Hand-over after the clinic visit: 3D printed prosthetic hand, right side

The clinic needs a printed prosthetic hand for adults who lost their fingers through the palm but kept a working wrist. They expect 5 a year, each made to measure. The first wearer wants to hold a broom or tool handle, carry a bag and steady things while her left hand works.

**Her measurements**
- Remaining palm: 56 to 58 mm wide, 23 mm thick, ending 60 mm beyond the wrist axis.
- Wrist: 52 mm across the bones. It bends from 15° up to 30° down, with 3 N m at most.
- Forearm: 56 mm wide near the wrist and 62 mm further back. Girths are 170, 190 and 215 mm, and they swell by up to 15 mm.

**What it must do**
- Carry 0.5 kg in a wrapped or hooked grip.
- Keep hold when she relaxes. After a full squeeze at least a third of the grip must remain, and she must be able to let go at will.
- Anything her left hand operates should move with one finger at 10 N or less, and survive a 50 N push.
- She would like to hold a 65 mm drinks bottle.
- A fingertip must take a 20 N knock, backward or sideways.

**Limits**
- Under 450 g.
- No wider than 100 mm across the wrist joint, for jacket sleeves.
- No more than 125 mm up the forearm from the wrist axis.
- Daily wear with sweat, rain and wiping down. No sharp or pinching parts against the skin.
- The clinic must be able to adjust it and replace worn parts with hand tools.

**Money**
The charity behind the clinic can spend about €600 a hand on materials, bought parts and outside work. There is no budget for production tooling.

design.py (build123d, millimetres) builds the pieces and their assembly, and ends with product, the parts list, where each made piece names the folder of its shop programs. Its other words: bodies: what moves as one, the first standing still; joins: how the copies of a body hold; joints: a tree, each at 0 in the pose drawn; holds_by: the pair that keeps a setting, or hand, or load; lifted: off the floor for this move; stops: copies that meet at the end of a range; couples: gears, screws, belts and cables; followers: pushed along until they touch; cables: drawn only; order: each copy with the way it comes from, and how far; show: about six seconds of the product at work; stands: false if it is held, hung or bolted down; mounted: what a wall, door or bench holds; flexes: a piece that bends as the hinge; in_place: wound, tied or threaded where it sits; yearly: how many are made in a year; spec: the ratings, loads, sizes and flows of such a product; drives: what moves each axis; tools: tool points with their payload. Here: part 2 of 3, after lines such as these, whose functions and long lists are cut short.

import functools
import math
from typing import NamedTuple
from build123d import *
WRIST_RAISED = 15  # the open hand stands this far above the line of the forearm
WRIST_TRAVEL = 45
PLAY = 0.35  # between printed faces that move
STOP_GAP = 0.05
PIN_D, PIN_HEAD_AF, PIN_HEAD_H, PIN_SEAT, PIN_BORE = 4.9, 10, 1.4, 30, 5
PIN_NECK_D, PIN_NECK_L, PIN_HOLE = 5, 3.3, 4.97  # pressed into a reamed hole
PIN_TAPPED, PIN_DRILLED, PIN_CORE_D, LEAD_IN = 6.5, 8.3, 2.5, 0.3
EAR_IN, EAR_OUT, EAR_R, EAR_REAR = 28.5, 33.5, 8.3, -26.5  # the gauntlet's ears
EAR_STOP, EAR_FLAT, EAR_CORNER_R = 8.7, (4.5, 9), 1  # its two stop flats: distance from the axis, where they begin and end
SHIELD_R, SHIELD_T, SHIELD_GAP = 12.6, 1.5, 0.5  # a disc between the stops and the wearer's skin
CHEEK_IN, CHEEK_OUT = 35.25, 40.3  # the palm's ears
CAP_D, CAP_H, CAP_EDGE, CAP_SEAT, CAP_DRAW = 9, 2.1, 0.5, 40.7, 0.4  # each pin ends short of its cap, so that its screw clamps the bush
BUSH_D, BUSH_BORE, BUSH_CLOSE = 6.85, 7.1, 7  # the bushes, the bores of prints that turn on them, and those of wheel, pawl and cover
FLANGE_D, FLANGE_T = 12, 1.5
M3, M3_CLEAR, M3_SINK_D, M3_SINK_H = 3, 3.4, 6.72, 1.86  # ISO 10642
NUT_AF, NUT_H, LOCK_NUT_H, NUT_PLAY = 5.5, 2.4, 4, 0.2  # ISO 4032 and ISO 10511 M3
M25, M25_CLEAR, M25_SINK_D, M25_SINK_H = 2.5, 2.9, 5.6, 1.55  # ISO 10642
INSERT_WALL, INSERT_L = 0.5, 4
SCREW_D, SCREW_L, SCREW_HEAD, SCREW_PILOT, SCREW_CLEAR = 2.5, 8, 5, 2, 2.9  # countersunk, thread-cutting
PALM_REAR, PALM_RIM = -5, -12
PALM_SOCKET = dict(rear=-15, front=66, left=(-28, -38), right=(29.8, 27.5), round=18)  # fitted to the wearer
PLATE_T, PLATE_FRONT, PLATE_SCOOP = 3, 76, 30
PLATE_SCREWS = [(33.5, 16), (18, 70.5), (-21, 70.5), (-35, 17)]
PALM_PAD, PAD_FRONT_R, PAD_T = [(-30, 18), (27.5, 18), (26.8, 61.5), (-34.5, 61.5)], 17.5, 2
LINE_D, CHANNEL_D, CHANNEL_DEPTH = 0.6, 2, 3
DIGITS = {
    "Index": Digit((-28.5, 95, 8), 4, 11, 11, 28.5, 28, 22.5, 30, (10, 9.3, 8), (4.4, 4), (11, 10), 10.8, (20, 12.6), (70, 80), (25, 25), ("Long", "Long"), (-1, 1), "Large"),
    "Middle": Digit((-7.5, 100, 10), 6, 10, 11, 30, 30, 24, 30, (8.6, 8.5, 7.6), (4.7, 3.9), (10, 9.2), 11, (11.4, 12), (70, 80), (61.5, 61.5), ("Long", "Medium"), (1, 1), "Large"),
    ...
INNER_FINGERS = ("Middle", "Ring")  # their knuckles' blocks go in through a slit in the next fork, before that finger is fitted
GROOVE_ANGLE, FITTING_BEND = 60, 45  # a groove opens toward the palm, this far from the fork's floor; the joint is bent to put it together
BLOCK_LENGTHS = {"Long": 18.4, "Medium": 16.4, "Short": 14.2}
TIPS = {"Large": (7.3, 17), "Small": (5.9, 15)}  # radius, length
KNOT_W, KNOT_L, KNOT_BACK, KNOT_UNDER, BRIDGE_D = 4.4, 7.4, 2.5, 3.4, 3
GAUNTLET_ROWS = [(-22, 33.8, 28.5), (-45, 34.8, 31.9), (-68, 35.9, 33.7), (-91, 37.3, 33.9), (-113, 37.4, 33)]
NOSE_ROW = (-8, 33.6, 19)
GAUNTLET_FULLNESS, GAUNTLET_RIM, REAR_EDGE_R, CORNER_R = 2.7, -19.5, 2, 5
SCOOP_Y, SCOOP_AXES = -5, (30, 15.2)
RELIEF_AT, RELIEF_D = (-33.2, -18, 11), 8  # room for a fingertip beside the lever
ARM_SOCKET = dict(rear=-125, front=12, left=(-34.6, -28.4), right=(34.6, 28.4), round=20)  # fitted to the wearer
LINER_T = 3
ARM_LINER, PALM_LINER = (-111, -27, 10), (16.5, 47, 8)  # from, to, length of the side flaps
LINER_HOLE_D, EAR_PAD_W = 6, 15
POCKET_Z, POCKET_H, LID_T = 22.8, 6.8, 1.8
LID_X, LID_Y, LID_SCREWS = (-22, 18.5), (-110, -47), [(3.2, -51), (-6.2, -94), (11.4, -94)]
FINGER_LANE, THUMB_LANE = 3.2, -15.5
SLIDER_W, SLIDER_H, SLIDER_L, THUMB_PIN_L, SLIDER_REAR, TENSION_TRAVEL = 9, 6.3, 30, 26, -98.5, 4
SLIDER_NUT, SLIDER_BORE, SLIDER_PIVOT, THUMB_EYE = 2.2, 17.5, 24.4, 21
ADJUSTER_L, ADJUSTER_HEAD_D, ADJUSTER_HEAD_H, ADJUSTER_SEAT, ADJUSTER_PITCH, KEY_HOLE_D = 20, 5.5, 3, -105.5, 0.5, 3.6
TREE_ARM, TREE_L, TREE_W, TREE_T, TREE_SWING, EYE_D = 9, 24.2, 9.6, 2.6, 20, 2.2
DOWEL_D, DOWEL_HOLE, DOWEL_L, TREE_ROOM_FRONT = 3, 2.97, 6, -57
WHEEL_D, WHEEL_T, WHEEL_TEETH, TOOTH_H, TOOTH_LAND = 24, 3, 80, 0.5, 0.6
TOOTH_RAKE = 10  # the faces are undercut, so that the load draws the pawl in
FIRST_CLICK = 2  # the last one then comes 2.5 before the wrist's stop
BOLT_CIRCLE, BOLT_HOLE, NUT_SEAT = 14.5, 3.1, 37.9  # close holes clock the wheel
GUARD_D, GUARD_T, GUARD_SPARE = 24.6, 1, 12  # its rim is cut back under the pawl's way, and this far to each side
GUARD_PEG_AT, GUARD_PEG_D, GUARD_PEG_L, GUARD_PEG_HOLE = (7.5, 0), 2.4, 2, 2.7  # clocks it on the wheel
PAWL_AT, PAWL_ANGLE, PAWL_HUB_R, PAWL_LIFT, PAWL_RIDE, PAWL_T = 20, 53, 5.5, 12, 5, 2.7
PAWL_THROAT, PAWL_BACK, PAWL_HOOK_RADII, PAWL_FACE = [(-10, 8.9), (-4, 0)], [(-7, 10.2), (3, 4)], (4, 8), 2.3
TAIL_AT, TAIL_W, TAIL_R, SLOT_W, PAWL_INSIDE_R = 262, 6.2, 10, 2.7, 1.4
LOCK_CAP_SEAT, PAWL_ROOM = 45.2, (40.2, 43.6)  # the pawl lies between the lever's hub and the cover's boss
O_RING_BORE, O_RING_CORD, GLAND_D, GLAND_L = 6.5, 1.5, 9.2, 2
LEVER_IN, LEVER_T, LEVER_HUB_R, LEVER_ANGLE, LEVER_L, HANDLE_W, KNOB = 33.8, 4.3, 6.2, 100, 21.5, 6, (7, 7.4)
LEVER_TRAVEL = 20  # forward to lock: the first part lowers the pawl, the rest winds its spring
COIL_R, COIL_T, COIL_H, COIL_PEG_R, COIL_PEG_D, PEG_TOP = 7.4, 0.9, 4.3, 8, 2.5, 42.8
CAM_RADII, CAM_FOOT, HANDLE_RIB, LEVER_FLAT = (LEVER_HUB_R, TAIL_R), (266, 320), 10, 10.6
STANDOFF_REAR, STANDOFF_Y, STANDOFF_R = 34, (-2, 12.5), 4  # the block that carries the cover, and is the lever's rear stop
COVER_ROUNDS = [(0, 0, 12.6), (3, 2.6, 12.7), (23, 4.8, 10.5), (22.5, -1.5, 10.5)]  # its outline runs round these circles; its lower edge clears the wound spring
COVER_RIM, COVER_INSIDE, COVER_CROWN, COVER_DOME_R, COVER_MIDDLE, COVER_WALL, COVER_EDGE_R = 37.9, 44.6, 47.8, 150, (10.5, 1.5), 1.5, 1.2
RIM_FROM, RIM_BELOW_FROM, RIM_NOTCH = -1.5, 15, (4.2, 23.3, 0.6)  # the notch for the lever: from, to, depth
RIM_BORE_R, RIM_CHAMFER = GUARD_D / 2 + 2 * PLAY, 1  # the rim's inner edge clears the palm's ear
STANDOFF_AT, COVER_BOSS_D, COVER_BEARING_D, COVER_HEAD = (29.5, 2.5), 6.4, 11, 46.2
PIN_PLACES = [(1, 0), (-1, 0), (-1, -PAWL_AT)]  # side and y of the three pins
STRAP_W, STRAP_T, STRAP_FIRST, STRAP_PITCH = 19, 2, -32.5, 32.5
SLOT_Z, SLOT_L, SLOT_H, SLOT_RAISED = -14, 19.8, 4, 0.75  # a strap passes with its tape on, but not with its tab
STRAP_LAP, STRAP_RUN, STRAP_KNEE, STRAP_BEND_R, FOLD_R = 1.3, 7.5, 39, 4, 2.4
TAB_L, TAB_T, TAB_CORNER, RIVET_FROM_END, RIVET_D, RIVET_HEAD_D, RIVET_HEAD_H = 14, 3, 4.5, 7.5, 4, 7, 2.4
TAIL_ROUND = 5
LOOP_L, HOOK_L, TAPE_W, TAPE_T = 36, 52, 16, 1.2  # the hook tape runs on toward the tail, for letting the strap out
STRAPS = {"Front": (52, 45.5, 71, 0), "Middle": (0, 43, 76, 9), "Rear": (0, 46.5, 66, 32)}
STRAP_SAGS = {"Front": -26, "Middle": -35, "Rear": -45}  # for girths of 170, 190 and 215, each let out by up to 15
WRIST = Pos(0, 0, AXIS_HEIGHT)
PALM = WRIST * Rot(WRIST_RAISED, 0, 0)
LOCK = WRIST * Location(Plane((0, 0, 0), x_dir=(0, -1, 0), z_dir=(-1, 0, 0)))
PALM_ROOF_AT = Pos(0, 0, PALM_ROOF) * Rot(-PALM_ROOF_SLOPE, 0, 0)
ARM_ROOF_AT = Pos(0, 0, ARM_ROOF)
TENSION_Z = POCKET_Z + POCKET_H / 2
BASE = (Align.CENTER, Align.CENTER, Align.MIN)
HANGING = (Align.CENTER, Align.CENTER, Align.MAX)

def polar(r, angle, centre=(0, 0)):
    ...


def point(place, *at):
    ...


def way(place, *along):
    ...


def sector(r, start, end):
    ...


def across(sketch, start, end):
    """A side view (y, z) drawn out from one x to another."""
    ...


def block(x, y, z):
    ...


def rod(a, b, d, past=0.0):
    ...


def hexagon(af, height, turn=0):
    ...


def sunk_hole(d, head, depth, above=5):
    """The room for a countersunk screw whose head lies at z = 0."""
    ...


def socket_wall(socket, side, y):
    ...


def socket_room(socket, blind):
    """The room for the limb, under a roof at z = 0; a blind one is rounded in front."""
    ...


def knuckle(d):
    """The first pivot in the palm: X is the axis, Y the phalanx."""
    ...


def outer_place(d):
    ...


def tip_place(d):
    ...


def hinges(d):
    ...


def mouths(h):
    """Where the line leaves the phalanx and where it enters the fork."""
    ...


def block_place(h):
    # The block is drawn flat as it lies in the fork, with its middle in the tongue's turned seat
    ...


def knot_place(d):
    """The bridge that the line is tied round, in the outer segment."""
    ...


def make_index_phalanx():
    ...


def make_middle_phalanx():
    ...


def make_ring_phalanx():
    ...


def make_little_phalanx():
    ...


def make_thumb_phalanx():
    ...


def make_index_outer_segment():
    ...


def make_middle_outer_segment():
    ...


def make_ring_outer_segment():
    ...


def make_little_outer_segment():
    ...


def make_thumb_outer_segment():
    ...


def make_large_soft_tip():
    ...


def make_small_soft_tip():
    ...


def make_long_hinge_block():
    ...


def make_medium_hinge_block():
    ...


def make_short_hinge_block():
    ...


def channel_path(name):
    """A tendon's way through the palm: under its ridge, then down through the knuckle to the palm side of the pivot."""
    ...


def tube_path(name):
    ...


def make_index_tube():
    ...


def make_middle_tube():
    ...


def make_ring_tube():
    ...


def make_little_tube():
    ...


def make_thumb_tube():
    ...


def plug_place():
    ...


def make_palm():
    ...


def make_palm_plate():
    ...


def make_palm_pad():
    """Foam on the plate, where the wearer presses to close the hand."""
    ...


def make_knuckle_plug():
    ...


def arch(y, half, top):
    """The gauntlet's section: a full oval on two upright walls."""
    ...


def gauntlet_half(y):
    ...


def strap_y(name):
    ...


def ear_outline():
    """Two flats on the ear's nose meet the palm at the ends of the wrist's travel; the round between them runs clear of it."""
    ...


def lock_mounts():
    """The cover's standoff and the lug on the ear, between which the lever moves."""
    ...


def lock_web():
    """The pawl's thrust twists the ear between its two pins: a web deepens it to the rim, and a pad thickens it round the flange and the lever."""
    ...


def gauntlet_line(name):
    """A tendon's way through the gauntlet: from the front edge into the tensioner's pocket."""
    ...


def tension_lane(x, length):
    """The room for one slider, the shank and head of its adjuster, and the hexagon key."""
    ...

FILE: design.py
def make_gauntlet():
    rear = GAUNTLET_ROWS[-1][0]
    with BuildPart() as part:
        add(Solid.make_loft([arch(*row) for row in GAUNTLET_ROWS]))
        fillet(part.faces().sort_by(Axis.Y)[0].edges().filter_by(GeomType.LINE, reverse=True), REAR_EDGE_R)
        add(Solid.make_loft([arch(*GAUNTLET_ROWS[0]), arch(*NOSE_ROW)], ruled=True))
        # Side view: the rims rise to the ears
        with BuildSketch(mode=Mode.PRIVATE) as side:
            Polygon((rear - 1, 50), (rear - 1, GAUNTLET_RIM), (STRAP_FIRST + SLOT_L / 2 + 4, GAUNTLET_RIM), (NOSE_ROW[0] - 2, -EAR_STOP), (0, -EAR_STOP), (0, 50), align=None)
            fillet(side.vertices().group_by(Axis.Y)[0], CORNER_R)
        add(across(side.sketch, -50, 50), mode=Mode.INTERSECT)
        add(ARM_ROOF_AT * socket_room(ARM_SOCKET, False), mode=Mode.SUBTRACT)
        with BuildSketch(Plane.XY.offset(-30)):
            with Locations((0, SCOOP_Y)):
                Ellipse(*SCOOP_AXES)
        extrude(amount=70, mode=Mode.SUBTRACT)
        # Ears with their shields, the lever's flat and the lock's mounts
        for side in (-1, 1):
            add(across(ear_outline(), *sorted((side * EAR_IN, side * EAR_OUT))))
            add(rod((side * EAR_IN, 0, 0), (side * (EAR_IN + SHIELD_T), 0, 0), 2 * SHIELD_R))
        add(block((-40, -EAR_OUT), (-PAWL_AT - LEVER_FLAT, 0), (-LEVER_FLAT, 20)), mode=Mode.SUBTRACT)
        with Locations(RELIEF_AT):
            Cylinder(RELIEF_D / 2, 20, align=BASE, mode=Mode.SUBTRACT)
        add([lock_mounts(), lock_web()])
        y, z = -STANDOFF_AT[0], STANDOFF_AT[1]
        add(rod((-COVER_RIM, y, z), (-COVER_RIM + INSERT_L + 1.5, y, z), M3 + 2 * INSERT_WALL), mode=Mode.SUBTRACT)
        add([rod((side * 25, y, 0), (side * 40, y, 0), PIN_HOLE) for side, y in PIN_PLACES], mode=Mode.SUBTRACT)
        add([Pos(side * PIN_SEAT, y, 0) * Rot(0, -side * 90, 0) * hexagon(PIN_HEAD_AF + NUT_PLAY, 5) for side, y in PIN_PLACES], mode=Mode.SUBTRACT)
        with BuildSketch(Plane.YZ):
            with Locations(*[(strap_y(name), SLOT_Z + SLOT_RAISED) for name in STRAPS]):
                RectangleRounded(SLOT_L, SLOT_H, 0.8)
        extrude(amount=50, both=True, mode=Mode.SUBTRACT)
        # Tensioner: the lid's rebate, two lanes with their adjusters, the whippletree's room
        with BuildSketch(Plane.XY.offset(POCKET_Z)):
            add(lid_plan(0.25))
        extrude(amount=-8, mode=Mode.SUBTRACT)
        add([tension_lane(FINGER_LANE, SLIDER_L), tension_lane(THUMB_LANE, THUMB_PIN_L)], mode=Mode.SUBTRACT)
        span, swing = TREE_L / 2 + 0.7, TREE_W / 2 + TENSION_TRAVEL + 4
        add(block((FINGER_LANE - span, FINGER_LANE + span), (SLIDER_REAR + SLIDER_PIVOT - swing, TREE_ROOM_FRONT), (POCKET_Z - 1, TENSION_Z + TREE_T / 2 + 0.8)), mode=Mode.SUBTRACT)
        add([rod(*gauntlet_line(name), CHANNEL_D, 3) for name in DIGITS], mode=Mode.SUBTRACT)
        with Locations(*[(x, y, POCKET_Z) for x, y in LID_SCREWS]):
            Cylinder(M25 / 2 + INSERT_WALL, INSERT_L + 1.5, align=BASE, mode=Mode.SUBTRACT)
    return part.part


def lid_plan(more=0.0):
    with BuildSketch() as plan:
        with Locations((sum(LID_X) / 2, sum(LID_Y) / 2)):
            RectangleRounded(LID_X[1] - LID_X[0] + 2 * more, LID_Y[1] - LID_Y[0] + 2 * more, 2 + more)
    return plan.sketch


def make_tensioner_lid():
    with BuildPart() as part:
        extrude(lid_plan(), amount=LID_T)
        for x, y in LID_SCREWS:
            add(Pos(x, y, 0) * Rot(180, 0, 0) * sunk_hole(M25_CLEAR, M25_SINK_D, 5), mode=Mode.SUBTRACT)
    return part.part


def tension_slide(length):
    """A bar along Y from its rear face, with a trapped lock nut and room for the adjuster."""
    with BuildPart() as part:
        Box(SLIDER_W, length, SLIDER_H, align=(Align.CENTER, Align.MIN, Align.CENTER))
        chamfer(part.edges().filter_by(Axis.Y), 0.4)
        add(rod((0, 0, 0), (0, SLIDER_BORE + 0.3, 0), M3_CLEAR), mode=Mode.SUBTRACT)
        with Locations((0, SLIDER_NUT, 0)):
            Box(NUT_AF + NUT_PLAY, LOCK_NUT_H + NUT_PLAY, 10, align=(Align.CENTER, Align.MIN, Align.CENTER), mode=Mode.SUBTRACT)
    return part.part


def make_finger_slider():
    with BuildPart() as part:
        add(tension_slide(SLIDER_L))
        # The clevis' floor is a roof whose two faces stop the whippletree
        with BuildSketch(Plane.XY.offset(-TREE_T / 2 - 0.25)):
            ridge = SLIDER_PIVOT - (TREE_W / 2 + STOP_GAP) / math.cos(math.radians(TREE_SWING))
            fall = SLIDER_W * math.tan(math.radians(TREE_SWING))
            Polygon((0, ridge), (SLIDER_W, ridge - fall), (SLIDER_W, SLIDER_L + 1), (-SLIDER_W, SLIDER_L + 1), (-SLIDER_W, ridge - fall), align=None)
        extrude(amount=TREE_T + 0.5, mode=Mode.SUBTRACT)
        with Locations((0, SLIDER_PIVOT, 0)):
            Cylinder(DOWEL_HOLE / 2, 10, mode=Mode.SUBTRACT)
    return part.part


def make_thumb_tensioner():
    with BuildPart() as part:
        add(tension_slide(THUMB_PIN_L))
        # A thinner nose with the eye leaves room for the knot
        for z in (-1, 1):
            with Locations((0, SLIDER_BORE + 1.6, z * (TREE_T / 2 + 2))):
                Box(SLIDER_W - 3.6, 10, 4, align=(Align.CENTER, Align.MIN, Align.CENTER), mode=Mode.SUBTRACT)
        with Locations((0, THUMB_EYE, 0)):
            Cylinder(EYE_D / 2, 10, mode=Mode.SUBTRACT)
    return part.part


def make_whippletree():
    with BuildPart() as part:
        with BuildSketch():
            RectangleRounded(TREE_L, TREE_W, 3)
            Circle(DOWEL_D / 2 + 0.15, mode=Mode.SUBTRACT)
            with GridLocations(2 * TREE_ARM, 1, 2, 1):
                Circle(EYE_D / 2, mode=Mode.SUBTRACT)
        extrude(amount=TREE_T)
        # The shared lines slide through the eyes
        chamfer([edge for edge in part.edges().filter_by(GeomType.CIRCLE) if abs(edge.radius - EYE_D / 2) < 0.01], 0.6)
    return part.part


# ================================================================ wrist pivots and lock
def pivot_pin(length):
    """A binding post: its hexagon head lies in the gauntlet, its far end is tapped M3."""
    with BuildPart() as part:
        Cylinder(PIN_D / 2, length, align=BASE)
        chamfer(part.edges().sort_by(Axis.Z)[-1], LEAD_IN)
        Cylinder(PIN_NECK_D / 2, PIN_NECK_L - LEAD_IN, align=BASE)
        with Locations((0, 0, PIN_NECK_L - LEAD_IN)):
            Cone(PIN_NECK_D / 2, PIN_D / 2, LEAD_IN, align=BASE)
        with BuildSketch():
            RegularPolygon(PIN_HEAD_AF / 2, 6, major_radius=False)
        extrude(amount=-PIN_HEAD_H)
        with Locations((0, 0, length)):
            Hole(M3 / 2, PIN_TAPPED)
            Hole(PIN_CORE_D / 2, PIN_DRILLED)
        with Locations((0, 0, length - PIN_DRILLED)):
            Cone(0, PIN_CORE_D / 2, 0.3 * PIN_CORE_D, align=HANGING, mode=Mode.SUBTRACT)
    return part.part


def make_wrist_pin():
    return pivot_pin(CAP_SEAT - CAP_DRAW - PIN_SEAT)


def make_lock_pin():
    return pivot_pin(LOCK_CAP_SEAT - CAP_DRAW - PIN_SEAT)


def make_pivot_cap():
    with BuildPart() as part:
        Cylinder(CAP_D / 2, CAP_H, align=BASE)
        chamfer(part.edges().sort_by(Axis.Z)[-1], CAP_EDGE)
        add(Pos(0, 0, CAP_H) * sunk_hole(M3_CLEAR, M3_SINK_D, 5), mode=Mode.SUBTRACT)
    return part.part


def wheel_outline():
    """Corners of the teeth; each undercut face looks toward the pawl."""
    tip, root, step = WHEEL_D / 2, WHEEL_D / 2 - TOOTH_H, 360 / WHEEL_TEETH
    lean = math.degrees(TOOTH_H * math.tan(math.radians(TOOTH_RAKE)) / tip)
    faces = [PAWL_ANGLE + WRIST_RAISED - FIRST_CLICK + k * step for k in range(WHEEL_TEETH)]
    return [corner for a in faces for corner in (polar(root, a), polar(tip, a - lean), polar(tip, a - lean + TOOTH_LAND))]


def make_ratchet_wheel():
    with BuildPart() as part:
        with BuildSketch():
            Polygon(*wheel_outline(), align=None)
            Circle(BUSH_CLOSE / 2, mode=Mode.SUBTRACT)
        extrude(amount=WHEEL_T)
        with Locations((0, -BOLT_CIRCLE / 2, WHEEL_T), (0, BOLT_CIRCLE / 2, WHEEL_T)):
            CounterSinkHole(BOLT_HOLE / 2, M3_SINK_D / 2, counter_sink_angle=90)
        with Locations(GUARD_PEG_AT):
            Hole(GUARD_PEG_HOLE / 2)
    return part.part


def make_guard_spacer():
    """It stands over the teeth that the skin can reach, and lies below the roots of those that the pawl works on."""
    opened = PAWL_ANGLE + WRIST_RAISED
    with BuildPart() as part:
        with BuildSketch():
            Circle(GUARD_D / 2)
            add(sector(GUARD_D, opened - WRIST_TRAVEL - GUARD_SPARE, opened + GUARD_SPARE), mode=Mode.SUBTRACT)
            Circle(WHEEL_D / 2 - TOOTH_H - 2 * PLAY)
        extrude(amount=GUARD_T)
        Hole(COVER_BEARING_D / 2 + PLAY)
        with Locations(GUARD_PEG_AT):
            Cylinder(GUARD_PEG_D / 2, GUARD_PEG_L, align=HANGING)
        chamfer(part.edges().sort_by(Axis.Z)[0], LEAD_IN)
    return part.part


def pawl_outline():
    """The pawl about its pivot, as it lies in a tooth: hook, hub and a tail with the slot for the lever's spring."""
    nose = polar(WHEEL_D / 2 - TOOTH_H + 0.1, PAWL_ANGLE - 0.4, (-PAWL_AT, 0))
    with BuildSketch() as sketch:
        with Locations(Rot(0, 0, TAIL_AT)):
            Rectangle(2 * TAIL_R, TAIL_W, align=(Align.MIN, Align.CENTER))
        Circle(TAIL_R, mode=Mode.INTERSECT)
        Circle(PAWL_HUB_R)
        Polygon(nose, *PAWL_THROAT, *PAWL_BACK[::-1], polar(PAWL_FACE, PAWL_ANGLE - TOOTH_RAKE, nose), align=None)
        roots = [v for v in sketch.vertices() if abs(math.hypot(v.X, v.Y) - PAWL_HUB_R) < 0.01]
        fillet(roots, PAWL_INSIDE_R)
        for corner, radius in zip((PAWL_THROAT[0], PAWL_BACK[0]), PAWL_HOOK_RADII):
            fillet(sketch.vertices().sort_by_distance(corner)[0], radius)
        with Locations(Rot(0, 0, TAIL_AT) * Pos(COIL_PEG_R + 1.5, 0)):
            SlotCenterToCenter(4.2, SLOT_W, mode=Mode.SUBTRACT)
    return sketch.sketch


def make_pawl():
    with BuildPart() as part:
        extrude(pawl_outline(), amount=PAWL_T)
        Hole(BUSH_CLOSE / 2)
    return part.part


def bush(length):
    """Its flange and the pin's head clamp the gauntlet's ear between them, and take the tilting moment on their faces."""
    with BuildPart() as part:
        Cylinder(FLANGE_D / 2, FLANGE_T, align=BASE)
        Cylinder(BUSH_D / 2, length, align=BASE)
        chamfer(part.edges().sort_by(Axis.Z)[-1], LEAD_IN)
        Hole(PIN_BORE / 2)
    return part.part


def make_wrist_bush():
    return bush(CAP_SEAT - EAR_OUT)


def make_lock_bush():
    return bush(LOCK_CAP_SEAT - EAR_OUT)


def cam_plan():
    """The cam's face meets the side of the pawl's tail once the spring is unwound, and lifts it for the rest of the lever's way back."""
    tail, (inner, outer) = TAIL_AT - PAWL_LIFT, CAM_RADII
    with BuildSketch() as plan:
        add(sector(outer, tail, CAM_FOOT[1]))
        Circle(inner, mode=Mode.SUBTRACT)
        Rectangle(4 * outer, TAIL_W + 2 * STOP_GAP, rotation=tail, mode=Mode.SUBTRACT)
    return plan.sketch


def make_lever():
    peg, flange = polar(COIL_PEG_R, TAIL_AT - PAWL_LIFT), EAR_OUT + FLANGE_T - LEVER_IN
    with BuildPart() as part:
        with BuildSketch():
            with Locations(Rot(0, 0, LEVER_ANGLE)):
                Rectangle(LEVER_L - 2, HANDLE_W, align=(Align.MIN, Align.CENTER))
                with Locations((LEVER_L - KNOB[0] / 2, 0)):
                    RectangleRounded(*KNOB, 2.5)
        extrude(amount=LEVER_T)
        chamfer([e for e in part.edges() if abs(e.center().Z - LEVER_T / 2) > 1 and math.hypot(e.center().X, e.center().Y) > LEVER_L - KNOB[0] + 1], 0.6)
        # The hub, the handle's root and the cam's foot reach up to the pawl
        with BuildSketch():
            Circle(LEVER_HUB_R)
            with Locations(Rot(0, 0, LEVER_ANGLE)):
                Rectangle(HANDLE_RIB, HANDLE_W, align=(Align.MIN, Align.CENTER))
            add(sector(CAM_RADII[1], *CAM_FOOT))
        extrude(amount=PAWL_ROOM[0] - LEVER_IN)
        extrude(cam_plan(), amount=PEG_TOP - LEVER_IN, dir=(0, 0, 1))
        # The torsion spring winds round the hub and ends in a peg in the pawl's slot
        with BuildSketch():
            add(sector(COIL_R + COIL_T / 2, LEVER_ANGLE, TAIL_AT - PAWL_LIFT))
            Circle(COIL_R - COIL_T / 2, mode=Mode.SUBTRACT)
        extrude(amount=COIL_H)
        with Locations(peg):
            Cylinder(COIL_PEG_D / 2, PEG_TOP - LEVER_IN, align=BASE)
        # Room for the bush's flange, and the gland of the friction ring with its lead-in
        Cylinder(FLANGE_D / 2 + PLAY, flange, align=BASE, mode=Mode.SUBTRACT)
        with Locations((0, 0, flange)):
            Cylinder(GLAND_D / 2, GLAND_L, align=BASE, mode=Mode.SUBTRACT)
            Cone(GLAND_D / 2 + LEAD_IN, GLAND_D / 2, 2 * LEAD_IN, align=BASE, mode=Mode.SUBTRACT)
        Hole(BUSH_BORE / 2)
    return part.part


def cover_plan(less=0.0):
    """The outline round the cover's circles: an arc on each, and the tangents between them."""
    rounds = [(x, y, r - less) for x, y, r in COVER_ROUNDS]
    pairs = list(zip(rounds, rounds[1:] + rounds[:1]))
    normals = [math.degrees(math.atan2(b[1] - a[1], b[0] - a[0]) + math.acos((a[2] - b[2]) / math.dist(a[:2], b[:2]))) for a, b in pairs]
    with BuildSketch() as plan:
        with BuildLine():
            for (a, b), before, after in zip(pairs, normals[-1:] + normals, normals):
                ThreePointArc(*(polar(a[2], angle, a) for angle in (before, after + (before - after) % 360 / 2, after)))
                Line(polar(a[2], after, a), polar(b[2], after, b))
        make_face()
    return plan.sketch


def make_lock_cover():
    height = COVER_INSIDE - COVER_RIM
    with BuildPart() as part:
        extrude(cover_plan(), amount=12, dir=(0, 0, 1))
        with Locations((*COVER_MIDDLE, COVER_CROWN - COVER_RIM - COVER_DOME_R)):
            Sphere(COVER_DOME_R, rotation=(0, 90, 0), mode=Mode.INTERSECT)
        fillet(part.faces().filter_by(GeomType.SPHERE).edges(), COVER_EDGE_R)
        extrude(cover_plan(COVER_WALL), amount=height, dir=(0, 0, 1), mode=Mode.SUBTRACT)
        # The rim is open in front and below, where the palm's ear turns
        add(block((-20, RIM_FROM), (-20, 20), (-1, height)), mode=Mode.SUBTRACT)
        add(block((-20, RIM_BELOW_FROM), (-20, 0), (-1, height)), mode=Mode.SUBTRACT)
        Cylinder(RIM_BORE_R, height, align=BASE, mode=Mode.SUBTRACT)
        Cone(RIM_BORE_R + RIM_CHAMFER, RIM_BORE_R, RIM_CHAMFER, align=BASE, mode=Mode.SUBTRACT)
        add(block(RIM_NOTCH[:2], (STANDOFF_Y[1] - 1, 20), (-1, RIM_NOTCH[2])), mode=Mode.SUBTRACT)
        # Boss on the standoff; two bearings tie the ends of the bushes, whose caps lie clear in the counterbores
        with Locations(STANDOFF_AT):
            Cylinder(COVER_BOSS_D / 2, height, align=BASE)
        add(Pos(*STANDOFF_AT, COVER_HEAD - COVER_RIM) * sunk_hole(M3_CLEAR, M3_SINK_D, 12), mode=Mode.SUBTRACT)
        with Locations((0, 0, height), (PAWL_AT, 0, height)):
            Cylinder(COVER_BEARING_D / 2, COVER_INSIDE - PAWL_ROOM[1], align=HANGING)
            Cylinder(BUSH_CLOSE / 2, 10, mode=Mode.SUBTRACT)
            with Locations((0, 0, LOCK_CAP_SEAT - COVER_INSIDE - 0.2)):
                Cylinder(CAP_D / 2 + 0.2, 5, align=BASE, mode=Mode.SUBTRACT)
    return part.part


# ================================================================ straps and liners
def strap_path(name):
    """Corners of a strap's middle line (x, z, radius): from the riveted end through both slots, round the far bar and back."""
    droop, fold, tail, rise = STRAPS[name]
    y, sag, run = strap_y(name), STRAP_SAGS[name], STRAP_RUN
    back, turned = sag - STRAP_T - 2 * TAPE_T, SLOT_Z - 2 * FOLD_R - STRAP_T
    bend, fold_r = STRAP_BEND_R + STRAP_T / 2, FOLD_R + STRAP_T / 2
    outside = gauntlet_half(y - STRAP_W / 2) + 0.3
    inside = socket_wall(ARM_SOCKET, "right", y + STRAP_W / 2) + STRAP_LAP - bend * math.tan(math.atan2(SLOT_Z - sag, run) / 2)
    start = [(*polar(TAB_L + 1.8, 180 + droop, (-outside - 1.4, SLOT_Z)), 0), (-outside - 1.4, SLOT_Z, 1.5 * STRAP_T)] if droop else [(-outside - TAB_L, SLOT_Z, 0)]
    end = [(-STRAP_KNEE, back, 2 * bend)] * bool(rise) + [(-tail, back + rise, 0)]
    middle = [(-inside, SLOT_Z, bend), (run - inside, sag, bend), (inside - run, sag, bend), (inside, SLOT_Z, bend),
              (fold - STRAP_T / 2, SLOT_Z, fold_r), (fold - STRAP_T / 2, turned, fold_r), (inside + 1, turned, bend), (inside - run + 2, back, bend)]
    return start + middle + end


def strap_run(name):
    """The strap as straights and bends: [(start, end)], [(angle, middle radius)]; the fold's two quarter turns are one bend."""
    corners = strap_path(name)
    points = [Vector(x, z) for x, z, _ in corners]
    ways = [(b - a).normalized() for a, b in zip(points, points[1:])]
    bends = [(math.degrees(math.atan2(a.cross(b).Z, a.dot(b))), c[2]) for a, b, c in zip(ways, ways[1:], corners[1:])]
    cuts = [0, *(r * math.tan(math.radians(abs(angle) / 2)) for angle, r in bends), 0]
    straights = [(a + w * p, b - w * q) for a, b, w, p, q in zip(points, points[1:], ways, cuts, cuts[1:])]
    k = min(range(len(straights)), key=lambda k: (straights[k][1] - straights[k][0]).length)
    return straights[:k] + straights[k + 1:], [*bends[:k - 1], (-180, bends[k][1]), *bends[k + 1:]]


def strap_end(name, last):
    """The middle of a strap's end face, with X along the strap and Z up from it."""
    a, b = strap_run(name)[0][-1 if last else 0][::-1 if last else 1]
    return Pos(a.X, 0, a.Y) * Rot(0, -math.degrees(math.atan2((b - a).Y, (b - a).X)), 0)


def tab_plan():
    with BuildSketch() as plan:
        Rectangle(TAB_L, STRAP_W, align=(Align.MIN, Align.CENTER))
        chamfer(plan.vertices().group_by(Axis.X)[0], TAB_CORNER)
        with Locations((RIVET_FROM_END, 0)):
            Circle(RIVET_D / 2, mode=Mode.SUBTRACT)
    return plan.sketch


def strap(name):
    straights, _ = strap_run(name)
    with BuildPart() as part:
        with BuildSketch(Plane.XZ):
            with BuildLine():
                for side in (-1, 1):
                    edges = [[p + Vector(-(b - a).Y, (b - a).X).normalized() * side * STRAP_T / 2 for p in (a, b)] for a, b in straights]
                    for a, b in edges:
                        Line(a, b)
                    for (a, b), (c, _) in zip(edges, edges[1:]):
                        TangentArc(b, c, tangent=b - a)
                for a, b in (straights[0], straights[-1][::-1]):
                    off = Vector(-(b - a).Y, (b - a).X).normalized() * STRAP_T / 2
                    Line(a - off, a + off)
            make_face()
        extrude(amount=STRAP_W / 2, both=True)
        # The riveted end is cut like its tab, the tail is round
        with BuildSketch(Plane(strap_end(name, False))):
            with Locations((-1, 0)):
                Rectangle(TAB_L - 2, STRAP_W + 2, align=(Align.MIN, Align.CENTER))
            add(tab_plan(), mode=Mode.SUBTRACT)
        extrude(amount=STRAP_T, both=True, mode=Mode.SUBTRACT)
        with BuildSketch(Plane(strap_end(name, True))):
            with BuildLine():
                ThreePointArc((TAIL_ROUND, -STRAP_W / 2), (0, 0), (TAIL_ROUND, STRAP_W / 2))
                Polyline((TAIL_ROUND, STRAP_W / 2), (-1, STRAP_W), (-1, -STRAP_W), (TAIL_ROUND, -STRAP_W / 2))
            make_face()
        extrude(amount=STRAP_T, both=True, mode=Mode.SUBTRACT)
    return part.part


def make_front_strap():
    return strap("Front")


def make_middle_strap():
    return strap("Middle")


def make_rear_strap():
    return strap("Rear")


def make_stop_tab():
    with BuildPart() as part:
        extrude(tab_plan(), amount=TAB_T)
    return part.part


def liner_edges(socket, span):
    """For each side: both ends of the line where the liner leaves the flat roof, and the way outward from it."""
    edges = []
    for side, sign in (("left", -1), ("right", 1)):
        a, b = (Vector(socket_wall(socket, side, y), y) for y in span[:2])
        out = Vector((b - a).Y, -(b - a).X).normalized() * sign
        edges.append((a - out * socket["round"], b - out * socket["round"], out))
    return edges


def liner(socket, span, holes=()):
    """Foam that lies on the socket's roof and follows both rounds down the walls."""
    r, flap = socket["round"], span[2]
    left, right = liner_edges(socket, span)
    with BuildPart() as part:
        with BuildSketch():
            Polygon(left[0], right[0], right[1], left[1], align=None)
        extrude(amount=-LINER_T)
        for a, b, out in (left, right):
            with BuildSketch(Plane(a - Vector(0, 0, r), x_dir=out, z_dir=out.cross(Vector(0, 0, 1)))):
                add(sector(r, 0, 90))
                Circle(r - LINER_T, mode=Mode.SUBTRACT)
                with Locations((r, 0)):
                    Rectangle(LINER_T, flap, align=Align.MAX)
            extrude(amount=(b - a).length, dir=(b - a).normalized())
        for x, y in holes:
            add(rod((x, y, 1), (x, y, -2 * LINER_T), LINER_HOLE_D), mode=Mode.SUBTRACT)
    return part.part


def make_gauntlet_liner():
    """It sticks to the tensioner's lid and comes off with it; the lid's screws are reached through three holes."""
    return liner(ARM_SOCKET, ARM_LINER, LID_SCREWS)


def make_palm_liner():
    return liner(PALM_SOCKET, PALM_LINER)


def make_ear_pad():
    """Foam over the shield and the pins' heads, at the wrist bone."""
    with BuildPart() as part:
        with BuildSketch() as plan:
            Rectangle(-EAR_REAR, EAR_PAD_W, align=(Align.MAX, Align.CENTER))
            fillet(plan.vertices().group_by(Axis.X)[0], 2)
            Circle(SHIELD_R)
        extrude(amount=PAD_T)
    return part.part


# ================================================================ bought parts
def sunk_screw(length, d=M3, head=M3_SINK_D, sunk=M3_SINK_H, key=2):
    """ISO 10642."""
    with BuildPart() as part:
        with BuildSketch(Plane.XZ):
            Polygon((0, 0), (0, -length), (0.4 * d, -length), (d / 2, 0.1 * d - length), (d / 2, -sunk), (head / 2, 0), align=None)
        revolve(axis=Axis.Z)
        add(Pos(0, 0, -0.7 * sunk) * hexagon(key, 2), mode=Mode.SUBTRACT)
    return part.part


def make_lid_screw():
    return sunk_screw(6, M25, M25_SINK_D, M25_SINK_H, 1.5)


def make_pivot_screw():
    return sunk_screw(8)


def make_standoff_screw():
    return sunk_screw(12)


def make_adjuster():
    """ISO 4762 M3."""
    with BuildPart() as part:
        Cylinder(ADJUSTER_HEAD_D / 2, ADJUSTER_HEAD_H, align=BASE)
        Cylinder(M3 / 2, ADJUSTER_L, align=HANGING)
        add(Pos(0, 0, 1.4) * hexagon(2.5, 2), mode=Mode.SUBTRACT)
    return part.part


def make_plate_screw():
    with BuildPart() as part:
        with BuildSketch(Plane.XZ):
            Polygon((0, 0), (0, -SCREW_L), (0.1, -SCREW_L), (SCREW_D / 2, 3 - SCREW_L), (SCREW_D / 2, (SCREW_D - SCREW_HEAD) / 2), (SCREW_HEAD / 2, 0), align=None)
        revolve(axis=Axis.Z)
        with PolarLocations(0, 2, angular_range=180):
            Box(2.6, 0.6, 1.6, mode=Mode.SUBTRACT)
    return part.part


def make_nut():
    with BuildPart() as part:
        add(hexagon(NUT_AF, NUT_H))
        Hole(M3 / 2)
    return part.part


def make_lock_nut():
    with BuildPart() as part:
        add(hexagon(NUT_AF, NUT_H))
        with Locations((0, 0, NUT_H)):
            Cone(2.6, 2.2, LOCK_NUT_H - NUT_H, align=BASE)
        Hole(M3 / 2)
    return part.part


def make_friction_ring():
    """An O-ring of 90 Shore A with silicone grease, squeezed by a fifth between the bush and the lever's gland.
    Thin and hard, it slips before it twists, so the lever stays where it is put; the knob moves at 2 to 7 N."""
    with BuildPart() as part:
        Torus((O_RING_BORE + O_RING_CORD) / 2, O_RING_CORD / 2)
    return part.part


def insert(d):
    with BuildPart() as part:
        Cylinder(d / 2 + INSERT_WALL, INSERT_L, align=HANGING)
        Hole(d / 2)
    return part.part


def make_insert():
    return insert(M3)


def make_lid_insert():
    return insert(M25)


def make_dowel():
    with BuildPart() as part:
        Cylinder(DOWEL_D / 2, DOWEL_L, align=BASE)
        chamfer(part.edges().filter_by(GeomType.CIRCLE), 0.3)
    return part.part


def make_rivet():
    """As set through two layers of leather."""
    grip, r, head = STRAP_T + TAB_T, RIVET_D / 2, RIVET_HEAD_D / 2
    with BuildPart() as part:
        with BuildSketch(Plane.XZ):
            with BuildLine():
                Polyline((head, 0), (r, 0), (r, -grip), (head, -grip))
                TangentArc((0, -grip - RIVET_HEAD_H), (head, -grip), tangent=(1, 0))
                Line((0, -grip - RIVET_HEAD_H), (0, RIVET_HEAD_H))
                TangentArc((0, RIVET_HEAD_H), (head, 0), tangent=(1, 0))
            make_face()
        revolve(axis=Axis.Z)
    return part.part


def tape(length):
    with BuildPart() as part:
        Box(length, TAPE_W, TAPE_T, align=(Align.MAX, Align.CENTER, Align.MIN))
    return part.part


def make_loop_tape():
    return tape(LOOP_L)


def make_hook_tape():
    return tape(HOOK_L)


# ================================================================ places
def on_digit(name, place=Location()):
    return PALM * knuckle(DIGITS[name]) * place


def on_outer(name, place=Location()):
    return on_digit(name, outer_place(DIGITS[name]) * place)


def on_strap(name, place=Location()):
    return WRIST * Pos(0, strap_y(name), 0) * place


def on_lane(x, y=0.0):
    return WRIST * Pos(x, SLIDER_REAR + y, TENSION_Z)


def block_copies(size):
    return [(name, k) for name, d in DIGITS.items() for k in (0, 1) if d.blocks[k] == size]


def tip_copies(size):
    return [name for name, d in DIGITS.items() if d.tip == size]


FAR_SIDE = WRIST * Rot(0, 90, 0)  # Z points outward on the little finger's side
WHEEL = LOCK * Rot(0, 0, -WRIST_RAISED)
PAWL = LOCK * Pos(PAWL_AT, 0, 0)
CAPS = [LOCK * Pos(0, 0, LOCK_CAP_SEAT), PAWL * Pos(0, 0, LOCK_CAP_SEAT), FAR_SIDE * Pos(0, 0, CAP_SEAT)]
UNDERNEATH = Rot(180, 0, 0)
LANES = (FINGER_LANE, THUMB_LANE)
BOLTS = (-BOLT_CIRCLE / 2, BOLT_CIRCLE / 2)

if __name__ == "__main__":
    blocks = {"Long": make_long_hinge_block(), "Medium": make_medium_hinge_block(), "Short": make_short_hinge_block()}
    large_tip, small_tip = make_large_soft_tip(), make_small_soft_tip()
    lock_pin, pivot_screw, plate_screw, nut, lock_nut = make_lock_pin(), make_pivot_screw(), make_plate_screw(), make_nut(), make_lock_nut()
    lock_bush, pivot_cap, ear_pad, lid_screw, lid_insert = make_lock_bush(), make_pivot_cap(), make_ear_pad(), make_lid_screw(), make_lid_insert()
    adjuster, stop_tab, rivet, loop_tape, hook_tape = make_adjuster(), make_stop_tab(), make_rivet(), make_loop_tape(), make_hook_tape()
    assembly = Compound(children=[
        WRIST * make_gauntlet(),  # Gauntlet-1
        PALM * make_palm(),  # Palm-1

        PALM * Pos(0, 0, PALM_RIM) * make_palm_plate(),  # Palm plate-1
        PALM * plug_place() * make_knuckle_plug(),  # Knuckle plug-1
        PALM * make_index_tube(),  # Index tube-1
        PALM * make_middle_tube(),  # Middle tube-1
        PALM * make_ring_tube(),  # Ring tube-1
        PALM * make_little_tube(),  # Little tube-1
        PALM * make_thumb_tube(),  # Thumb tube-1
        on_digit("Index") * make_index_phalanx(),  # Index phalanx-1
        on_digit("Middle") * make_middle_phalanx(),  # Middle phalanx-1
        on_digit("Ring") * make_ring_phalanx(),  # Ring phalanx-1
        on_digit("Little") * make_little_phalanx(),  # Little phalanx-1
        on_digit("Thumb") * make_thumb_phalanx(),  # Thumb phalanx-1
        on_outer("Index") * make_index_outer_segment(),  # Index outer segment-1
        on_outer("Middle") * make_middle_outer_segment(),  # Middle outer segment-1
        on_outer("Ring") * make_ring_outer_segment(),  # Ring outer segment-1
        on_outer("Little") * make_little_outer_segment(),  # Little outer segment-1
        on_outer("Thumb") * make_thumb_outer_segment(),  # Thumb outer segment-1
        *[on_outer(name, tip_place(DIGITS[name]) * Rot(-90, 0, 0)) * large_tip for name in tip_copies("Large")],  # Large soft tip
        *[on_outer(name, tip_place(DIGITS[name]) * Rot(-90, 0, 0)) * small_tip for name in tip_copies("Small")],  # Small soft tip
        *[on_digit(name, block_place(hinges(DIGITS[name])[k])) * blocks["Long"] for name, k in block_copies("Long")],  # Long hinge block
        *[on_digit(name, block_place(hinges(DIGITS[name])[k])) * blocks["Medium"] for name, k in block_copies("Medium")],  # Medium hinge block
        *[on_digit(name, block_place(hinges(DIGITS[name])[k])) * blocks["Short"] for name, k in block_copies("Short")],  # Short hinge block
        FAR_SIDE * Pos(0, 0, PIN_SEAT) * make_wrist_pin(),  # Wrist pin-1
        FAR_SIDE * Pos(0, 0, EAR_OUT) * make_wrist_bush(),  # Wrist bush-1
        *[place * Pos(0, 0, EAR_OUT) * lock_bush for place in (LOCK, PAWL)],  # Lock bush
        *[place * Pos(0, 0, PIN_SEAT) * Rot(0, 0, 30) * lock_pin for place in (LOCK, PAWL)],  # Lock pin
        WHEEL * Pos(0, 0, CHEEK_OUT) * make_ratchet_wheel(),  # Ratchet wheel-1
        WHEEL * Pos(0, 0, CHEEK_OUT + WHEEL_T) * make_guard_spacer(),  # Guard spacer-1
        *[WHEEL * Pos(0, y, CHEEK_OUT + WHEEL_T) * pivot_screw for y in BOLTS],  # Wheel bolt
        *[WHEEL * Pos(0, y, NUT_SEAT - NUT_H) * nut for y in BOLTS],  # Wheel nut
        PAWL * Pos(0, 0, LEVER_IN) * make_lever(),  # Lever-1
        PAWL * Pos(0, 0, EAR_OUT + FLANGE_T + GLAND_L / 2) * make_friction_ring(),  # Friction ring-1
        PAWL * Pos(0, 0, CHEEK_OUT + (WHEEL_T - PAWL_T) / 2) * Rot(0, 0, -PAWL_LIFT) * make_pawl(),  # Pawl-1
        LOCK * Pos(0, 0, COVER_RIM) * make_lock_cover(),  # Lock cover-1
        LOCK * Pos(*STANDOFF_AT, COVER_RIM) * make_insert(),  # Insert-1
        *[place * pivot_cap for place in CAPS],  # Pivot cap
        *[place * Pos(0, 0, CAP_H) * pivot_screw for place in CAPS],  # Pivot screw
        LOCK * Pos(*STANDOFF_AT, COVER_HEAD) * make_standoff_screw(),  # Standoff screw-1
        on_lane(FINGER_LANE) * make_finger_slider(),  # Finger slider-1
        on_lane(THUMB_LANE) * make_thumb_tensioner(),  # Thumb tensioner-1
        on_lane(FINGER_LANE, SLIDER_PIVOT) * Pos(0, 0, -TREE_T / 2) * make_whippletree(),  # Whippletree-1
        on_lane(FINGER_LANE, SLIDER_PIVOT) * Pos(0, 0, -DOWEL_L / 2) * make_dowel(),  # Whippletree pin-1
        *[on_lane(x, SLIDER_NUT) * Rot(-90, 0, 0) * Rot(0, 0, 30) * lock_nut for x in LANES],  # Tensioner nut
        *[on_lane(x, ADJUSTER_SEAT - SLIDER_REAR) * Rot(90, 0, 0) * adjuster for x in LANES],  # Adjuster
        WRIST * Pos(0, 0, POCKET_Z - LID_T) * make_tensioner_lid(),  # Tensioner lid-1
        *[WRIST * Pos(x, y, POCKET_Z) * UNDERNEATH * lid_insert for x, y in LID_SCREWS],  # Lid insert
        *[WRIST * Pos(x, y, POCKET_Z - LID_T) * UNDERNEATH * lid_screw for x, y in LID_SCREWS],  # Lid screw
        *[PALM * Pos(x, y, PALM_RIM - PLATE_T) * UNDERNEATH * plate_screw for x, y in PLATE_SCREWS],  # Plate screw
        WRIST * ARM_ROOF_AT * make_gauntlet_liner(),  # Gauntlet liner-1
        PALM * PALM_ROOF_AT * make_palm_liner(),  # Palm liner-1
        PALM * Pos(0, 0, PALM_RIM) * make_palm_pad(),  # Palm pad-1
        *[WRIST * Location(Plane((side * EAR_IN, 0, 0), x_dir=(0, 1, 0), z_dir=(-side, 0, 0))) * ear_pad for side in (-1, 1)],  # Ear pad
        on_strap("Front") * make_front_strap(),  # Front strap-1
        on_strap("Middle") * make_middle_strap(),  # Middle strap-1
        on_strap("Rear") * make_rear_strap(),  # Rear strap-1
        *[on_strap(name, strap_end(name, False) * Pos(0, 0, STRAP_T / 2)) * stop_tab for name in STRAPS],  # Stop tab
        *[on_strap(name, strap_end(name, False) * Pos(RIVET_FROM_END, 0, STRAP_T / 2 + TAB_T)) * rivet for name in STRAPS],  # Rivet
        *[on_strap(name, Pos(LOOP_L / 2, 0, STRAP_SAGS[name] - STRAP_T / 2 - TAPE_T)) * loop_tape for name in STRAPS],  # Loop tape
        *[on_strap(name, Pos(LOOP_L / 2, 0, STRAP_SAGS[name] - STRAP_T / 2 - 2 * TAPE_T)) * hook_tape for name in STRAPS],  # Hook tape
    ])

WHITE, TAN, GREY, LEATHER = "#f1eee4 plastic", "#eeaa6e plastic", "#a9adb0 plastic", "#d3b679 leather"
TUBE_GRAMS = 0.0086  # a millimetre


def made(material, finish, *names):
    return {name: {"folder": name.lower().replace(" ", "_"), "material": material, "finish": finish} for name in names}


PIECES = {
    **made("PETG", GREY, "Gauntlet", "Tensioner lid"),
    **made("PETG", "#8d9194 plastic", "Lock cover"),
    **made("aluminium 6061-T6", "aluminium", "Pivot cap"),
    **made("PETG", "#3a3b3d plastic", "Guard spacer"),
    **made("PA12", WHITE, "Lever"),
    **made("PETG", WHITE, "Finger slider", "Thumb tensioner", "Whippletree"),
    **made("PA12", WHITE, "Palm"),
    **made("ABS", WHITE, "Palm plate"),
    **made("ABS", "#f3eed6 plastic", "Knuckle plug"),
    **made("ABS", TAN, *(f"{name} {link}" for name in DIGITS for link in ("phalanx", "outer segment"))),
    **made("TPU", "#dd9660 rubber", *(f"{size} soft tip" for size in TIPS)),
    **made("TPU", "#f2b476 rubber", *(f"{size} hinge block" for size in BLOCK_LENGTHS)),
    **made("stainless steel 303", "stainless steel", "Wrist pin", "Lock pin"),
    **made("brass C360", "brass", "Wrist bush", "Lock bush"),
    **made("stainless steel 420", "stainless steel", "Ratchet wheel", "Pawl"),
    **made("leather", LEATHER, *(f"{name} strap" for name in STRAPS), "Stop tab"),
    **made("foam", "#e9e4d8 foam", "Gauntlet liner", "Palm liner", "Palm pad", "Ear pad"),
    **{f"{name} tube": {"bought": f"PTFE tube 3 x 2, {tube_path(name).length:.0f} long", "material": "PTFE", "flexible": True, "finish": WHITE, "grams": round(TUBE_GRAMS * tube_path(name).length, 1)} for name in DIGITS},
    "Friction ring": {"bought": "ORING 6.5x1.5"},  # NBR, 90 Shore A
    "Insert": {"bought": "INSERT M3x4"},
    "Lid insert": {"bought": "INSERT M2.5x4"},
    # The wheel's bolts and the pivot screws have a dry locking patch, which doesn't craze the prints
    "Wheel bolt": {"bought": "ISO10642 M3x8", "finish": "stainless steel"},
    "Pivot screw": {"bought": "ISO10642 M3x8", "finish": "stainless steel"},
    "Standoff screw": {"bought": "ISO10642 M3x12", "finish": "stainless steel"},
    "Wheel nut": {"bought": "ISO4032 M3", "finish": "stainless steel"},
    "Tensioner nut": {"bought": "ISO10511 M3", "finish": "stainless steel"},
    "Adjuster": {"bought": "ISO4762 M3x20", "finish": "stainless steel"},
    "Whippletree pin": {"bought": "ISO2338 3x6", "finish": "stainless steel"},
    "Lid screw": {"bought": "ISO10642 M2.5x6", "finish": "stainless steel"},
    "Plate screw": {"bought": "WOOD 2.5x8", "finish": "stainless steel"},
    "Rivet": {"bought": "RIVET 4x5", "finish": "chrome"},
    "Loop tape": {"bought": "loop tape 16 wide, sew-on", "material": "fabric", "finish": "#cdb88c fabric", "grams": 0.2},
    "Hook tape": {"bought": "hook tape 16 wide, sew-on", "material": "fabric", "finish": "#cdb88c fabric", "grams": 0.2},
}


def at(place, *p):
    return [round(v, 3) for v in point(place, *(p or (0, 0, 0)))]


def along(place, *v):
    return [round(c, 4) for c in way(place, *v)]


def block_name(name, k):
    size = DIGITS[name].blocks[k]
    return f"{size} hinge block-{block_copies(size).index((name, k)) + 1}"


def tip_name(name):
    size = DIGITS[name].tip
    return f"{size} soft tip-{tip_copies(size).index(name) + 1}"


def links(name):
    """Copies, bodies and joints of a digit, from the palm outward."""
    joints = ("base", "outer joint") if name == "Thumb" else ("knuckle", "middle joint")
    low = name.lower()
    return ["Palm-1", f"{name} phalanx-1", f"{name} outer segment-1"], ["palm", f"{low} phalanx", f"{low} outer"], [f"{low} {j}" for j in joints]


def digit_joints(name):
    _, bodies, joints = links(name)
    return [{"name": joints[k], "type": "hinge", "on": bodies[k], "moves": bodies[k + 1], "at": at(on_digit(name, h.place)), "axis": along(on_digit(name), -1, 0, 0),
             "range": [0, h.travel], "flexes": block_name(name, k)} for k, h in enumerate(hinges(DIGITS[name]))]


def digit_steps(name):
    """A digit is put together aside, then goes into its fork. Each joint is bent, its collars slide up their grooves, and it is opened and keyed by its block."""
    copies = links(name)[0]
    first, second = hinges(DIGITS[name])
    knuckle_at, second_at = on_digit(name), on_digit(name, second.place)
    bent = lambda place: {"at": at(place), "axis": along(knuckle_at, -1, 0, 0), "angle": FITTING_BEND}
    pushed = lambda k, h: {"put": [block_name(name, k)], "from": along(on_digit(name, h.place), h.entry, 0, 0), "travel": 24}
    steps = [{"put": [copies[1]]},
             {"put": [copies[2]], "turn": bent(second_at), "from": along(second_at, 0, *polar(1, second.groove + FITTING_BEND + 180)), "travel": 25}, pushed(1, second),
             {"put": [tip_name(name)], "from": along(on_outer(name, tip_place(DIGITS[name])), 0, 1, 0), "travel": 12}]
    keyed = pushed(0, first)
    if name in INNER_FINGERS:
        moves = [(BLOCK_LENGTHS[first.block] + 0.2, 0, 0), (0, 30, 0)]
        keyed = {"put": keyed["put"], "path": [at(Location((0, 0, 0), knuckle_at.orientation), *move) for move in moves]}
    return [{"group": name.lower(), "steps": steps},
            {"put": [f"@{name.lower()}"], "turn": bent(knuckle_at), "from": along(knuckle_at, 0, *polar(1, first.groove)), "travel": 75}, keyed]


def tendon(name):
    """From the tensioner through gauntlet, palm and both joints to the bridge in the outer segment."""
    d, bodies = DIGITS[name], links(name)[1]
    first, second = hinges(d)
    entry, pocket = gauntlet_line(name)
    forward = along(WRIST, *(entry - pocket))
    if name == "Thumb":
        start = ["thumb tensioner", at(on_lane(THUMB_LANE, THUMB_EYE), 0, 0, TREE_T / 2 + LINE_D), [0, 1, 0]]
    else:
        start = ["whippletree", at(on_lane(FINGER_LANE + math.copysign(TREE_ARM, pocket.X - FINGER_LANE), SLIDER_PIVOT), 0, TREE_W / 2, 0), [0, 1, 0]]
    path = channel_path(name)
    leaves, enters = point(WRIST, entry + (pocket - entry) * 0.04), point(PALM, path @ 0.01)
    taut = along(Location(), enters - leaves)
    in_gap = [["gauntlet", at(WRIST, entry + (pocket - entry) * 0.14), forward], ["gauntlet", at(Pos(leaves)), taut], ["palm", at(Pos(enters)), taut]]
    in_palm = [["palm", at(PALM, path @ t), along(PALM, path % t)] for t in (0.05 + 0.93 * k / 11 for k in range(12))]
    a, b = mouths(first)[0], mouths(second)[0]
    in_phalanx = [[bodies[1], at(on_digit(name), p), along(on_digit(name), b - a)] for p in (a, b)]
    c, knot = point(outer_place(d).inverse(), mouths(second)[1]), point(knot_place(d), 0, -BRIDGE_D / 2 - 0.5, 0.8)
    in_outer = [[bodies[2], at(on_outer(name), p), along(on_outer(name), knot - c)] for p in (c, knot)]
    return {"d": LINE_D, "finish": "#d8d8d0 plastic",
            "through": [start, ["gauntlet", at(WRIST, pocket), forward], *in_gap, *in_palm, *in_phalanx, *in_outer]}


THUMB_SIDE, LITTLE_SIDE, BELOW, BEHIND = [-1, 0, 0], [1, 0, 0], [0, 0, -1], [0, -1, 0]
PALM_BELOW = along(PALM, 0, 0, -1)
TENSIONERS = [("finger", "finger slider", "Finger slider-1", FINGER_LANE), ("thumb", "thumb tensioner", "Thumb tensioner-1", THUMB_LANE)]
LID_INSERTS = [f"Lid insert-{k + 1}" for k in range(len(LID_SCREWS))]
ADJUSTER_TURNS = 360 * TENSION_TRAVEL / ADJUSTER_PITCH

product = {
    "name": "Wrist-driven hand prosthesis with ratchet lock",
    "yearly": 5,
    "pieces": PIECES,
    "bodies": {
        "gauntlet": ["Gauntlet-1"],
        "palm": ["Palm-1", "Palm plate-1", "Knuckle plug-1", "Palm liner-1", "Palm pad-1", "Ratchet wheel-1", "Guard spacer-1", "Wheel bolt-1", "Wheel bolt-2", "Wheel nut-1", "Wheel nut-2",
                 *(f"Plate screw-{k + 1}" for k in range(len(PLATE_SCREWS))), *(f"{name} tube-1" for name in DIGITS), *(block_name(name, 0) for name in DIGITS)],
        **{links(name)[1][1]: [f"{name} phalanx-1"] for name in DIGITS},
        **{links(name)[1][2]: [f"{name} outer segment-1", block_name(name, 1), tip_name(name)] for name in DIGITS},
        "lever": ["Lever-1"],
        "pawl": ["Pawl-1"],
        "finger slider": ["Finger slider-1", "Tensioner nut-1", "Whippletree pin-1"],
        "thumb tensioner": ["Thumb tensioner-1", "Tensioner nut-2"],
        "whippletree": ["Whippletree-1"],
        "finger adjuster": ["Adjuster-1"],
        "thumb adjuster": ["Adjuster-2"],
    },
    "joins": [
        *([block_name(name, k), links(name)[0][2 * k], "press"] for name in DIGITS for k in (0, 1)),  # by its head, in the fork
        *([tip_name(name), f"{name} outer segment-1", "glue"] for name in DIGITS),
        ["Knuckle plug-1", "Palm-1", "glue"],
        # Liners and pads are self-adhesive
        ["Palm liner-1", "Palm-1", "glue"], ["Palm pad-1", "Palm plate-1", "glue"], ["Gauntlet liner-1", "Tensioner lid-1", "glue"],
        ["Ear pad-1", "Gauntlet-1", "glue"], ["Ear pad-2", "Gauntlet-1", "glue"],
        *([copy, "Gauntlet-1", "press"] for copy in ("Insert-1", *LID_INSERTS)),  # knurled, and melted in with a hot tip
        ["Whippletree pin-1", "Finger slider-1", "press"],  # the lid and the roof trap it too
        # The fit takes the pins' shear; their hexagon heads keep them from turning while their screws clamp the bushes
        *([pin, "Gauntlet-1", "press"] for pin in ("Wrist pin-1", "Lock pin-1", "Lock pin-2")),
        *([f"{tape} tape-{k + 1}", f"{name} strap-1", "sew"] for k, name in enumerate(STRAPS) for tape in ("Loop", "Hook")),
    ],
    "joints": [
        # With the lever back, as drawn, the wrist is free and the wearer holds it; with the lever forward the pawl holds it against opening
        {"name": "wrist", "type": "hinge", "on": "gauntlet", "moves": "palm", "at": at(WRIST), "axis": THUMB_SIDE, "range": [0, WRIST_TRAVEL], "holds_by": "hand", "lifted": True},
        *(joint for name in DIGITS for joint in digit_joints(name)),
        {"name": "lever", "type": "hinge", "on": "gauntlet", "moves": "lever", "at": at(PAWL, 0, 0, LEVER_IN + LEVER_T / 2), "axis": THUMB_SIDE, "range": [0, LEVER_TRAVEL], "holds_by": ["Friction ring-1", "Lever-1"]},
        # The pawl turns on its bush; its angle counts from the lever, because the lever's spring ties the two
        {"name": "pawl", "type": "hinge", "on": "lever", "moves": "pawl", "at": at(PAWL, 0, 0, CHEEK_OUT + WHEEL_T / 2), "axis": LITTLE_SIDE, "range": [0, LEVER_TRAVEL - PAWL_LIFT + PAWL_RIDE], "flexes": "Lever-1"},
        *({"name": body, "type": "slide", "on": "gauntlet", "moves": body, "at": at(on_lane(x, SLIDER_L / 2)), "axis": BEHIND, "range": [-TENSION_TRAVEL, TENSION_TRAVEL]} for _, body, _, x in TENSIONERS),
        *({"name": f"{line} adjuster", "type": "hinge", "on": "gauntlet", "moves": f"{line} adjuster", "at": at(on_lane(x, ADJUSTER_SEAT - SLIDER_REAR)), "axis": [0, 1, 0], "range": [-ADJUSTER_TURNS, ADJUSTER_TURNS]}
          for line, _, _, x in TENSIONERS),
        {"name": "whippletree", "type": "hinge", "on": "finger slider", "moves": "whippletree", "at": at(on_lane(FINGER_LANE, SLIDER_PIVOT)), "axis": [0, 0, 1], "range": [-TREE_SWING, TREE_SWING], "holds_by": "load"},
    ],
    "stops": [
        *({"joint": "wrist", "at": end, "between": ["Palm-1", "Gauntlet-1"]} for end in (0, WRIST_TRAVEL)),
        *({"joint": "lever", "at": end, "between": ["Lever-1", "Gauntlet-1"]} for end in (0, LEVER_TRAVEL)),
        *({"joint": links(name)[2][k], "at": 0, "between": links(name)[0][k:k + 2]} for name in DIGITS for k in (0, 1)),
        *({"joint": "whippletree", "at": end, "between": ["Whippletree-1", "Finger slider-1"]} for end in (-TREE_SWING, TREE_SWING)),
        *({"joint": body, "at": end, "between": [copy, "Gauntlet-1"]} for _, body, copy, _ in TENSIONERS for end in (-TENSION_TRAVEL, TENSION_TRAVEL)),
    ],
    "couples": [
        # The wrist pulls 19 of line. All fingers close alike until the index meets the thumb, which is tied 2.5 looser, pad to pad. The middle then takes
        # the line that the index leaves, and closes with ring and little onto the palm; the rest stretches the lines. Fixed ratios lead to that end
        *({"follows": links(name)[2][k], "drive": "wrist", "ratio": d.closed[k] / WRIST_TRAVEL, "cable": True}
          for name, d in DIGITS.items() for k in (0, 1)),
        *({"follows": body, "drive": f"{line} adjuster", "ratio": ADJUSTER_PITCH / 360, "between": [f"Tensioner nut-{k + 1}", f"Adjuster-{k + 1}"]} for k, (line, body, _, _) in enumerate(TENSIONERS)),
    ],
    # With the lever back, as drawn, spring and cam hold the pawl clear of the wheel
    "followers": [{"joint": "pawl", "between": ["Pawl-1", "Ratchet wheel-1"], "toward": -1}],
    # No electrics: the wearer's wrist is the only drive. Five tendons of nylon monofilament fishing line (200 N) carry it to the digits.
    # They are the grip's springs too, 3 N/mm each: 24 N stretch a line by 8, and falling back by a whole tooth (2 of line) leaves it 18 N.
    # Index and middle are one line through an eye of the whippletree, ring and little another; each end is drawn by itself, without its knot
    "cables": [tendon(name) for name in DIGITS],
    "order": [
        {"put": ["Gauntlet-1"]},
        {"put": ["Insert-1"], "from": THUMB_SIDE, "travel": 8},
        {"put": LID_INSERTS, "from": BELOW, "travel": 50},
        {"group": "finger tensioner", "steps": [
            {"put": ["Finger slider-1"]},
            {"put": ["Tensioner nut-1"], "from": BELOW, "travel": 10},
            {"put": ["Whippletree-1"], "from": [0, 1, 0], "travel": 10},
            {"put": ["Whippletree pin-1"], "from": BELOW, "travel": 10},
            {"put": ["Adjuster-1"], "from": BEHIND, "travel": 20}]},
        {"put": ["@finger tensioner"], "from": BELOW, "travel": 55},
        {"group": "thumb tensioner", "steps": [
            {"put": ["Thumb tensioner-1"]},
            {"put": ["Tensioner nut-2"], "from": BELOW, "travel": 10},
            {"put": ["Adjuster-2"], "from": BEHIND, "travel": 20}]},
        {"put": ["@thumb tensioner"], "from": BELOW, "travel": 55},
        {"group": "hand", "steps": [
            {"put": ["Palm-1"]},
            {"put": ["Knuckle plug-1"], "from": along(PALM * plug_place(), 0, 0, 1), "travel": 8},
            *({"put": [f"{name} tube-1"], "in_place": "threaded"} for name in DIGITS),
            {"put": ["Wheel nut-1", "Wheel nut-2"], "path": [[20, 0, 0], [0, 0, -40]]},
            {"put": ["Wrist bush-1"], "path": [[-20, 0, 0], [0, 0, -40]]},
            {"put": ["Lock bush-1"], "path": [[25, 0, 0], [0, 0, -40]]},
            {"put": ["Ratchet wheel-1"], "from": THUMB_SIDE, "travel": 30},  # the hole for the guard's peg to the rear
            {"put": ["Wheel bolt-1", "Wheel bolt-2"], "from": THUMB_SIDE, "travel": 30},
            *(step for name in ("Middle", "Ring", "Little", "Index", "Thumb") for step in digit_steps(name))]},
        {"put": ["@hand"], "from": along(PALM, 0, 1, 0), "travel": 30},
        {"put": ["Wrist pin-1"], "path": [[-20, 0, 0], [0, 0, -30]]},
        {"put": ["Lock pin-1", "Lock pin-2"], "path": [[25, 0, 0], [0, 0, -30]]},
        {"put": ["Pivot cap-3"], "from": LITTLE_SIDE, "travel": 10},
        {"put": ["Pivot screw-3"], "from": LITTLE_SIDE, "travel": 12},
        *({"put": [copy], "from": THUMB_SIDE, "travel": 30} for copy in ("Lock bush-2", "Friction ring-1", "Lever-1", "Pawl-1", "Guard spacer-1", "Lock cover-1")),
        {"put": ["Pivot cap-1", "Pivot cap-2"], "from": THUMB_SIDE, "travel": 10},
        {"put": ["Pivot screw-1", "Pivot screw-2", "Standoff screw-1"], "from": THUMB_SIDE, "travel": 20},
        {"put": ["Ear pad-1"], "path": [[15, 0, 0], [0, 0, -40]]},
        {"put": ["Ear pad-2"], "path": [[-15, 0, 0], [0, 0, -40]]},
        # The tendons are threaded and tied here, with the hand on its back, the wrist open and the adjusters at mid travel
        {"put": ["Tensioner lid-1"], "from": BELOW, "travel": 50},
        {"put": [f"Lid screw-{k + 1}" for k in range(len(LID_SCREWS))], "from": BELOW, "travel": 55},
        {"put": ["Gauntlet liner-1"], "from": BELOW, "travel": 45},
